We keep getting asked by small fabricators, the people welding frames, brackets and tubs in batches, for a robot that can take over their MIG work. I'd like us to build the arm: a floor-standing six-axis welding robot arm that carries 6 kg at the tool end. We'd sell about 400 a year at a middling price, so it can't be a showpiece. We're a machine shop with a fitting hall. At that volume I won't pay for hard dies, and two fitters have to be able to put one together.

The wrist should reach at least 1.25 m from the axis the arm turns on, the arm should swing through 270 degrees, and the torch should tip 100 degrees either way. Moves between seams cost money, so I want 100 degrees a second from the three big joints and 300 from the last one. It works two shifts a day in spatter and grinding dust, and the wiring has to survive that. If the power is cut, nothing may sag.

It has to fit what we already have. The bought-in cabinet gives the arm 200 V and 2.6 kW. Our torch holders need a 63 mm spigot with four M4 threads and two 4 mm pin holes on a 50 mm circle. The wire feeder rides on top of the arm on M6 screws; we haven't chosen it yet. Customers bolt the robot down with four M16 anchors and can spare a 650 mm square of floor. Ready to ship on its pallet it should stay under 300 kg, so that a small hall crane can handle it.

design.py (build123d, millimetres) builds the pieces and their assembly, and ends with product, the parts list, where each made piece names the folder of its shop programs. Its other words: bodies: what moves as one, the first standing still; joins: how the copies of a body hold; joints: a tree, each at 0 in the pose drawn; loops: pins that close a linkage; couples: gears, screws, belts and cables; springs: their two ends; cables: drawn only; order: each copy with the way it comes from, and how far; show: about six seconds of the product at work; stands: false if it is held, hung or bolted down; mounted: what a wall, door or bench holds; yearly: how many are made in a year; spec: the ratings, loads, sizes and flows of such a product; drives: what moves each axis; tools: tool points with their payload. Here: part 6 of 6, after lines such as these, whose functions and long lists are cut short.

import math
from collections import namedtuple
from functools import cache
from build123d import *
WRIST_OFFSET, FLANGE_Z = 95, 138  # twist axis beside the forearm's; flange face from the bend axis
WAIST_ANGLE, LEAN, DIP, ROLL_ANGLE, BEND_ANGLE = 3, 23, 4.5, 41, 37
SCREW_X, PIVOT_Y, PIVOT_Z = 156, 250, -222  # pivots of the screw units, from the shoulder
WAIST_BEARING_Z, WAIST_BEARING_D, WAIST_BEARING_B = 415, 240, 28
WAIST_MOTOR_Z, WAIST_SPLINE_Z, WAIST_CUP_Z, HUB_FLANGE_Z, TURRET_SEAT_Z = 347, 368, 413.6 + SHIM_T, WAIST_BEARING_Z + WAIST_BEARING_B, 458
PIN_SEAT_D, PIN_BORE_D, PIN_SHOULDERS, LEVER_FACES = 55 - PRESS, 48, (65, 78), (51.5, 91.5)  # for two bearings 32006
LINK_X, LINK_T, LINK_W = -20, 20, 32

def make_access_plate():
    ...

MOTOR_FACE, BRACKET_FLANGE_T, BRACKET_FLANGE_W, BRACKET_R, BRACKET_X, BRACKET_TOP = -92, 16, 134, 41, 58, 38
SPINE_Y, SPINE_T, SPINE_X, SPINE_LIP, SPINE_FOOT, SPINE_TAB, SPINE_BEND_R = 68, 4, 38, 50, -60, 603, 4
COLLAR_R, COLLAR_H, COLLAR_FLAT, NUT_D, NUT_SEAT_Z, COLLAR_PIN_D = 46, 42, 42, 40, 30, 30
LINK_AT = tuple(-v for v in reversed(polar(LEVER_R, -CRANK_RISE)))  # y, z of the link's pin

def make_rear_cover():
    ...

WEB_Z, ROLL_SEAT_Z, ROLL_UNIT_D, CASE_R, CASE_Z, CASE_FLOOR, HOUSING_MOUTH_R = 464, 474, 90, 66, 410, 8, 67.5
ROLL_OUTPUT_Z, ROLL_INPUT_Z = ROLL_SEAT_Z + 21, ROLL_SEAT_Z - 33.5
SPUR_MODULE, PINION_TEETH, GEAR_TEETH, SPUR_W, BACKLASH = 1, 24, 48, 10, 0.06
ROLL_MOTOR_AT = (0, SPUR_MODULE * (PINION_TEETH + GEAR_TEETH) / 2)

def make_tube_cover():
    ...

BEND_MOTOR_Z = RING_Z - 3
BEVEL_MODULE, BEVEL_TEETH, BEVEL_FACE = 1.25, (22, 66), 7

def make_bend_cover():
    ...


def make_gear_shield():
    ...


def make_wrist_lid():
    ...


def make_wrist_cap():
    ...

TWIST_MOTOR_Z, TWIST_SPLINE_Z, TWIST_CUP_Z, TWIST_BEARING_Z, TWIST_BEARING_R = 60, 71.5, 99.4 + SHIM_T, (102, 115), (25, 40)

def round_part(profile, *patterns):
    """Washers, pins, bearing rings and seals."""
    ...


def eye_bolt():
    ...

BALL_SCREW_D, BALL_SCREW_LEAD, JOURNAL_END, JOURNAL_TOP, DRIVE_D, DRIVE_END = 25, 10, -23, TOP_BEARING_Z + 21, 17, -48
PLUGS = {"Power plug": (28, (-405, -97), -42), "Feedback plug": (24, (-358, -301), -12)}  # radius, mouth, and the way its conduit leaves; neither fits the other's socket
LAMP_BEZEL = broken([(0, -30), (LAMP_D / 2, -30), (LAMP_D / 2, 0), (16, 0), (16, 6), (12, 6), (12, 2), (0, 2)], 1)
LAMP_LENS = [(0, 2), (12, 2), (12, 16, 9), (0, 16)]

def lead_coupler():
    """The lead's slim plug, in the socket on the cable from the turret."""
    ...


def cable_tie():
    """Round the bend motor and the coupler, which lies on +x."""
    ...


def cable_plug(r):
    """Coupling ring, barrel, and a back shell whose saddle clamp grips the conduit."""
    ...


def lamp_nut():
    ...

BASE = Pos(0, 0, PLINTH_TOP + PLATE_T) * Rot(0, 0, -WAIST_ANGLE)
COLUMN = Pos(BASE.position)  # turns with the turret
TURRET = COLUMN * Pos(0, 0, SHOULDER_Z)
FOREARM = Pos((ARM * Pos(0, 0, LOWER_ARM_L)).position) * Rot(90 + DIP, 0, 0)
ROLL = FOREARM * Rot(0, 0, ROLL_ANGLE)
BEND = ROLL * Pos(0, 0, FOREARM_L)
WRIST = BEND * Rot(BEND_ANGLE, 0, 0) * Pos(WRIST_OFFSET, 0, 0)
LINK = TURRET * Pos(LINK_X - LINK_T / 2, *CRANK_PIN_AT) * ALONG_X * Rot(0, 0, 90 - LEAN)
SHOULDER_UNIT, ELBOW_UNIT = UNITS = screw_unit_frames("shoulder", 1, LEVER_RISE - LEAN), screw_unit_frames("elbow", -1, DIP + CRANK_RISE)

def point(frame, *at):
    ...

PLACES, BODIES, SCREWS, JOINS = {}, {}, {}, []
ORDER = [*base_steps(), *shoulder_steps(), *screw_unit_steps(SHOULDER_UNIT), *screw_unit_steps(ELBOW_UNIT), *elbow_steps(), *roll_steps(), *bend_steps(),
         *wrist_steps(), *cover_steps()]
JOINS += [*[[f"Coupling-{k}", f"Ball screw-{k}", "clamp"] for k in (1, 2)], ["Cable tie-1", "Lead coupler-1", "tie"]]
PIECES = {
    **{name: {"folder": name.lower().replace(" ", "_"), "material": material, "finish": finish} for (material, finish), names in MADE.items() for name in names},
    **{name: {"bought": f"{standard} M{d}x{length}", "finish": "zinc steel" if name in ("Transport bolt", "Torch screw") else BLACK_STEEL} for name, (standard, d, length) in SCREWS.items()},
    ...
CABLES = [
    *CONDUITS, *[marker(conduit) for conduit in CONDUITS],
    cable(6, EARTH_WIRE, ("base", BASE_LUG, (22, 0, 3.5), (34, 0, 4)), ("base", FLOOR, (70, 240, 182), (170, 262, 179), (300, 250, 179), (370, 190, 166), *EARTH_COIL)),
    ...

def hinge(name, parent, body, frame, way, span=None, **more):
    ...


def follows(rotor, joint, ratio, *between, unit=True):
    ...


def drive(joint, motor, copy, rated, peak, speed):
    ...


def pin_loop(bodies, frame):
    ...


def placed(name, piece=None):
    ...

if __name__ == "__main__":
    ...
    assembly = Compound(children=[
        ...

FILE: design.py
        *placed("Eye bolt", eye_bolt()),  # Eye bolt
        *placed("Access plate", make_access_plate()),  # Access plate
        *placed("Lamp bezel", round_part(LAMP_BEZEL)),  # Lamp bezel
        *placed("Lamp lens", round_part(LAMP_LENS)),  # Lamp lens
        *placed("Lamp nut", lamp_nut()),  # Lamp nut
        *placed("Rear cover", make_rear_cover()),  # Rear cover
        *placed("Rear cover screw"),  # Rear cover screw
        *placed("Lead coupler", lead_coupler()),  # Lead coupler
        *placed("Cable tie", cable_tie()),  # Cable tie
        *placed("Tube cover", make_tube_cover()),  # Tube cover
        *placed("Tube cover screw"),  # Tube cover screw
        *placed("Gear shield", make_gear_shield()),  # Gear shield
        *placed("Bend cover", make_bend_cover()),  # Bend cover
        *placed("Bend cover screw"),  # Bend cover screw
        *placed("Wrist lid", make_wrist_lid()),  # Wrist lid
        *placed("Wrist lid screw"),  # Wrist lid screw
        *placed("Wrist cap", make_wrist_cap()),  # Wrist cap
        *placed("Wrist cap screw"),  # Wrist cap screw
        *placed("Power plug", cable_plug(PLUGS["Power plug"][0])),  # Power plug
        *placed("Feedback plug", cable_plug(PLUGS["Feedback plug"][0])),  # Feedback plug
    ])

product = {
    "name": "Six-axis welding robot arm",
    "yearly": 400,
    "pieces": PIECES,
    "bodies": BODIES,
    "joins": JOINS,
    "joints": [
        hinge("waist", "base", "turret", COLUMN * Pos(0, 0, WAIST_BEARING_Z), "+Z", [-150 - WAIST_ANGLE, 150 - WAIST_ANGLE]),
        hinge("shoulder", "turret", "lower arm", TURRET, "+X", [LEAN - 45, LEAN + 45]),
        # The elbow sets the forearm's slope, whatever the lower arm does. It has its whole range while the lower arm is upright; else the switch and the buffers between the two arms end it sooner
        hinge("elbow", "turret", "crank", TURRET, "+X", [-25 - DIP, 45 - DIP], after={"shoulder": LEAN}),
        hinge("elbow pivot", "lower arm", "forearm", FOREARM, "+X"),
        hinge("link", "elbow nut", "link", LINK, "+Z"),
        hinge("roll", "forearm", "roll tube", FOREARM * Pos(0, 0, ROLL_OUTPUT_Z), "+Z", [-150 - ROLL_ANGLE, 150 - ROLL_ANGLE]),
        hinge("bend", "roll tube", "wrist", BEND, "+X", [-110 - BEND_ANGLE, 110 - BEND_ANGLE]),
        hinge("twist", "wrist", "flange", WRIST * Pos(0, 0, TWIST_BEARING_Z[0]), "+Z", [-200, 200]),
        *[joint for u in UNITS for joint in (
            hinge(f"{u.name} rocker", "turret", f"{u.name} rocker", u.rocker, "+X"),
            hinge(f"{u.name} screw", f"{u.name} rocker", f"{u.name} screw", u.rocker, "+Z"),
            {**hinge(f"{u.name} nut", f"{u.name} rocker", f"{u.name} nut", u.nut, "+Z"), "type": "slide"})],
        hinge("waist rotor", "base", "waist rotor", BASE * Pos(0, 0, WAIST_MOTOR_Z), "+Z"),
        hinge("roll input", "forearm", "roll input", FOREARM * Pos(0, 0, ROLL_SEAT_Z), "+Z"),
        hinge("roll rotor", "forearm", "roll rotor", FOREARM * Pos(*ROLL_MOTOR_AT, CASE_Z), "+Z"),
        hinge("bend input", "roll tube", "bend input", BEND, "+X"),
        hinge("bend rotor", "roll tube", "bend rotor", ROLL * Pos(0, 0, BEND_MOTOR_Z), "+Z"),
        hinge("twist rotor", "wrist", "twist rotor", WRIST * Pos(0, 0, TWIST_MOTOR_Z), "+Z"),
    ],
    "loops": [pin_loop(["shoulder nut", "lower arm"], SHOULDER_UNIT.nut * Pos(PIN_SHOULDERS[1] - SCREW_X, 0, 0)), pin_loop(["elbow nut", "crank"], ELBOW_UNIT.nut * Pos(PIN_SHOULDERS[1] - SCREW_X, 0, 0)),
              pin_loop(["link", "forearm"], FOREARM * Pos(LINK_X, *LINK_AT))],
    "couples": [
        follows("waist rotor", "waist", -160, "Waist wave generator-1", "Waist flexspline-1"),
        *[follows(f"{u.name} screw", f"{u.name} nut", -360 / BALL_SCREW_LEAD, f"Ball screw-{k}", f"Ball nut-{k}") for k, u in enumerate(UNITS, 1)],
        follows("roll input", "roll", -50, "Roll reducer input-1", "Roll reducer output-1"),
        follows("roll rotor", "roll input", -GEAR_TEETH / PINION_TEETH, "Roll pinion-1", "Roll gear-1", unit=False),
        follows("bend input", "bend", -50, "Bend reducer input-1", "Bend reducer output-1"),
        follows("bend rotor", "bend input", -BEVEL_TEETH[1] / BEVEL_TEETH[0], "Bevel pinion-1", "Bevel wheel-1", unit=False),
        follows("twist rotor", "twist", -50, "Twist wave generator-1", "Twist flexspline-1"),
    ],
    # Peaks are the amplifiers' limits. A screw pushes with 2000 N on a lever of 139 to 198, so it gives 280 N m or more all through its range.
    "drives": [drive("waist", "Waist motor", 1, 260, 560, 110), drive("shoulder", "Screw motor", 1, 260, 650, 110), drive("elbow", "Screw motor", 2, 260, 520, 110),
               drive("roll", "Roll motor", 1, 39, 90, 180), drive("bend", "Bend motor", 1, 16, 34, 225), drive("twist", "Twist motor", 1, 7, 21, 360)],
    "tools": [{"on": "Tool flange-1", "at": point(WRIST, 0, 0, FLANGE_Z), "payload_kg": 6}],
    "springs": [{"copy": f"{u.name.capitalize()} {end} bellows-1", "from": [f"{u.name} rocker", point(u.rocker, 0, 0, z)], "to": [f"{u.name} nut", point(u.nut, 0, 0, collar)]}
                for u in UNITS for end, z, collar in (("lower", BRACKET_TOP, -COLLAR_H), ("upper", SPINE_TAB, COLLAR_H))],
    # Amplifiers, contactors and stop buttons stand in the cabinet, which takes 200 V three-phase at 3 kVA.
    # The controller caps the arm's whole draw at 2600 W, and the stop circuit closes only through the gate switch of the customer's fence. The rails into the arm:
    #   motor phases, 200 V, from six amplifiers. Each trips on overload above its first figure and is limited to its second, so that no reducer gets more than its rated and peak torque:
    #     waist 5 A (11 A), shoulder 5 A (11.5 A), elbow 5 A (9 A), roll 1.3 A (3 A), bend 0.7 A (1.5 A), twist 1 A (3 A); power conduit and trunk.
    #     The robot's plug has pins, and the cabinet's outlet finger-safe sockets
    #   brakes and lamp, 24 V, 2.3 A in all, fused in the cabinet and cut by the stop contactor; each brake returns through its own relay, so it can be lifted alone; power conduit and trunk.
    #     A 33 V suppressor across each brake lets it close in some 30 ms: five are on the junction board, and the waist's is in its plug
    #   eight proximity switches, a standing 24 V, 0.15 A, fused on the junction board; feedback conduit and trunk. All but the home switch open the stop circuit
    #   encoders, 5 V, 0.9 A, from the amplifiers; feedback conduit and trunk
    # The waist motor's two cables lie beside the trunks in the conduits. The trunks end on the connector rail, which hands phases and encoder pairs on to the motors, and brakes and switches to the board.
    # The rail's plugs, whose poles of one name are joined inside it:
    #   power: U, V, W of shoulder, elbow, roll, bend and twist, earth, brake 24 V, five brake returns, 0 V.   encoders: 5 V, 0 V, five data pairs, screen.   switches: 24 V, 0 V, eight signals
    #   roll, bend, twist: U, V, W, earth, brake 24 V and return, 5 V, 0 V, data pair.   Each screw motor's power: U, V, W, earth; and its encoder: 5 V, 0 V, data pair
    #   brake lines, to the board's J1: 24 V, five returns, 0 V.   signals, to J16: as switches.   The three wrist brakes, from J3 to J5: 24 V and return
    # Each screw unit has a power cable, an encoder cable, a brake lead from J2 or J6 and two switch leads. Each wrist motor has one screened hybrid cable of ten cores; the twist motor's
    # ends at the coupler, and a fine-stranded lead goes on from there.
    # Each motor's frame has an earth core. The pedestal has its own earth wire; the power trunk's earth core goes to a stud on the turret, and a wire from there to the lower arm.
    "cables": CABLES,
    "order": ORDER,
    "show": [
        {"light": True, "seconds": 0.2},
        {"move": {"waist": -60, "shoulder": 30, "elbow": 8, "roll": -41, "bend": 20, "twist": -90}, "seconds": 1.4},
        {"move": {"waist": -35, "shoulder": 52, "elbow": 22, "roll": -70, "bend": 10, "twist": -40}, "seconds": 1},
        {"move": {"waist": 25, "shoulder": 58, "elbow": 18, "roll": -10, "bend": 18, "twist": 130}, "seconds": 2, "steady": True},
        {"move": {"waist": 0, "shoulder": 0, "elbow": 0, "roll": 0, "bend": 0, "twist": 0}, "seconds": 1.4},
    ],
    "stands": False,
    "mounted": ["Base plate-1"],  # at work it is anchored by four M16; it stands here on its transport pallet
    "spec": {"grams": 250000,
             "volts": 200, "watts": 2600, "mates": [["Tool flange-1", "PCD 50"]]},
}
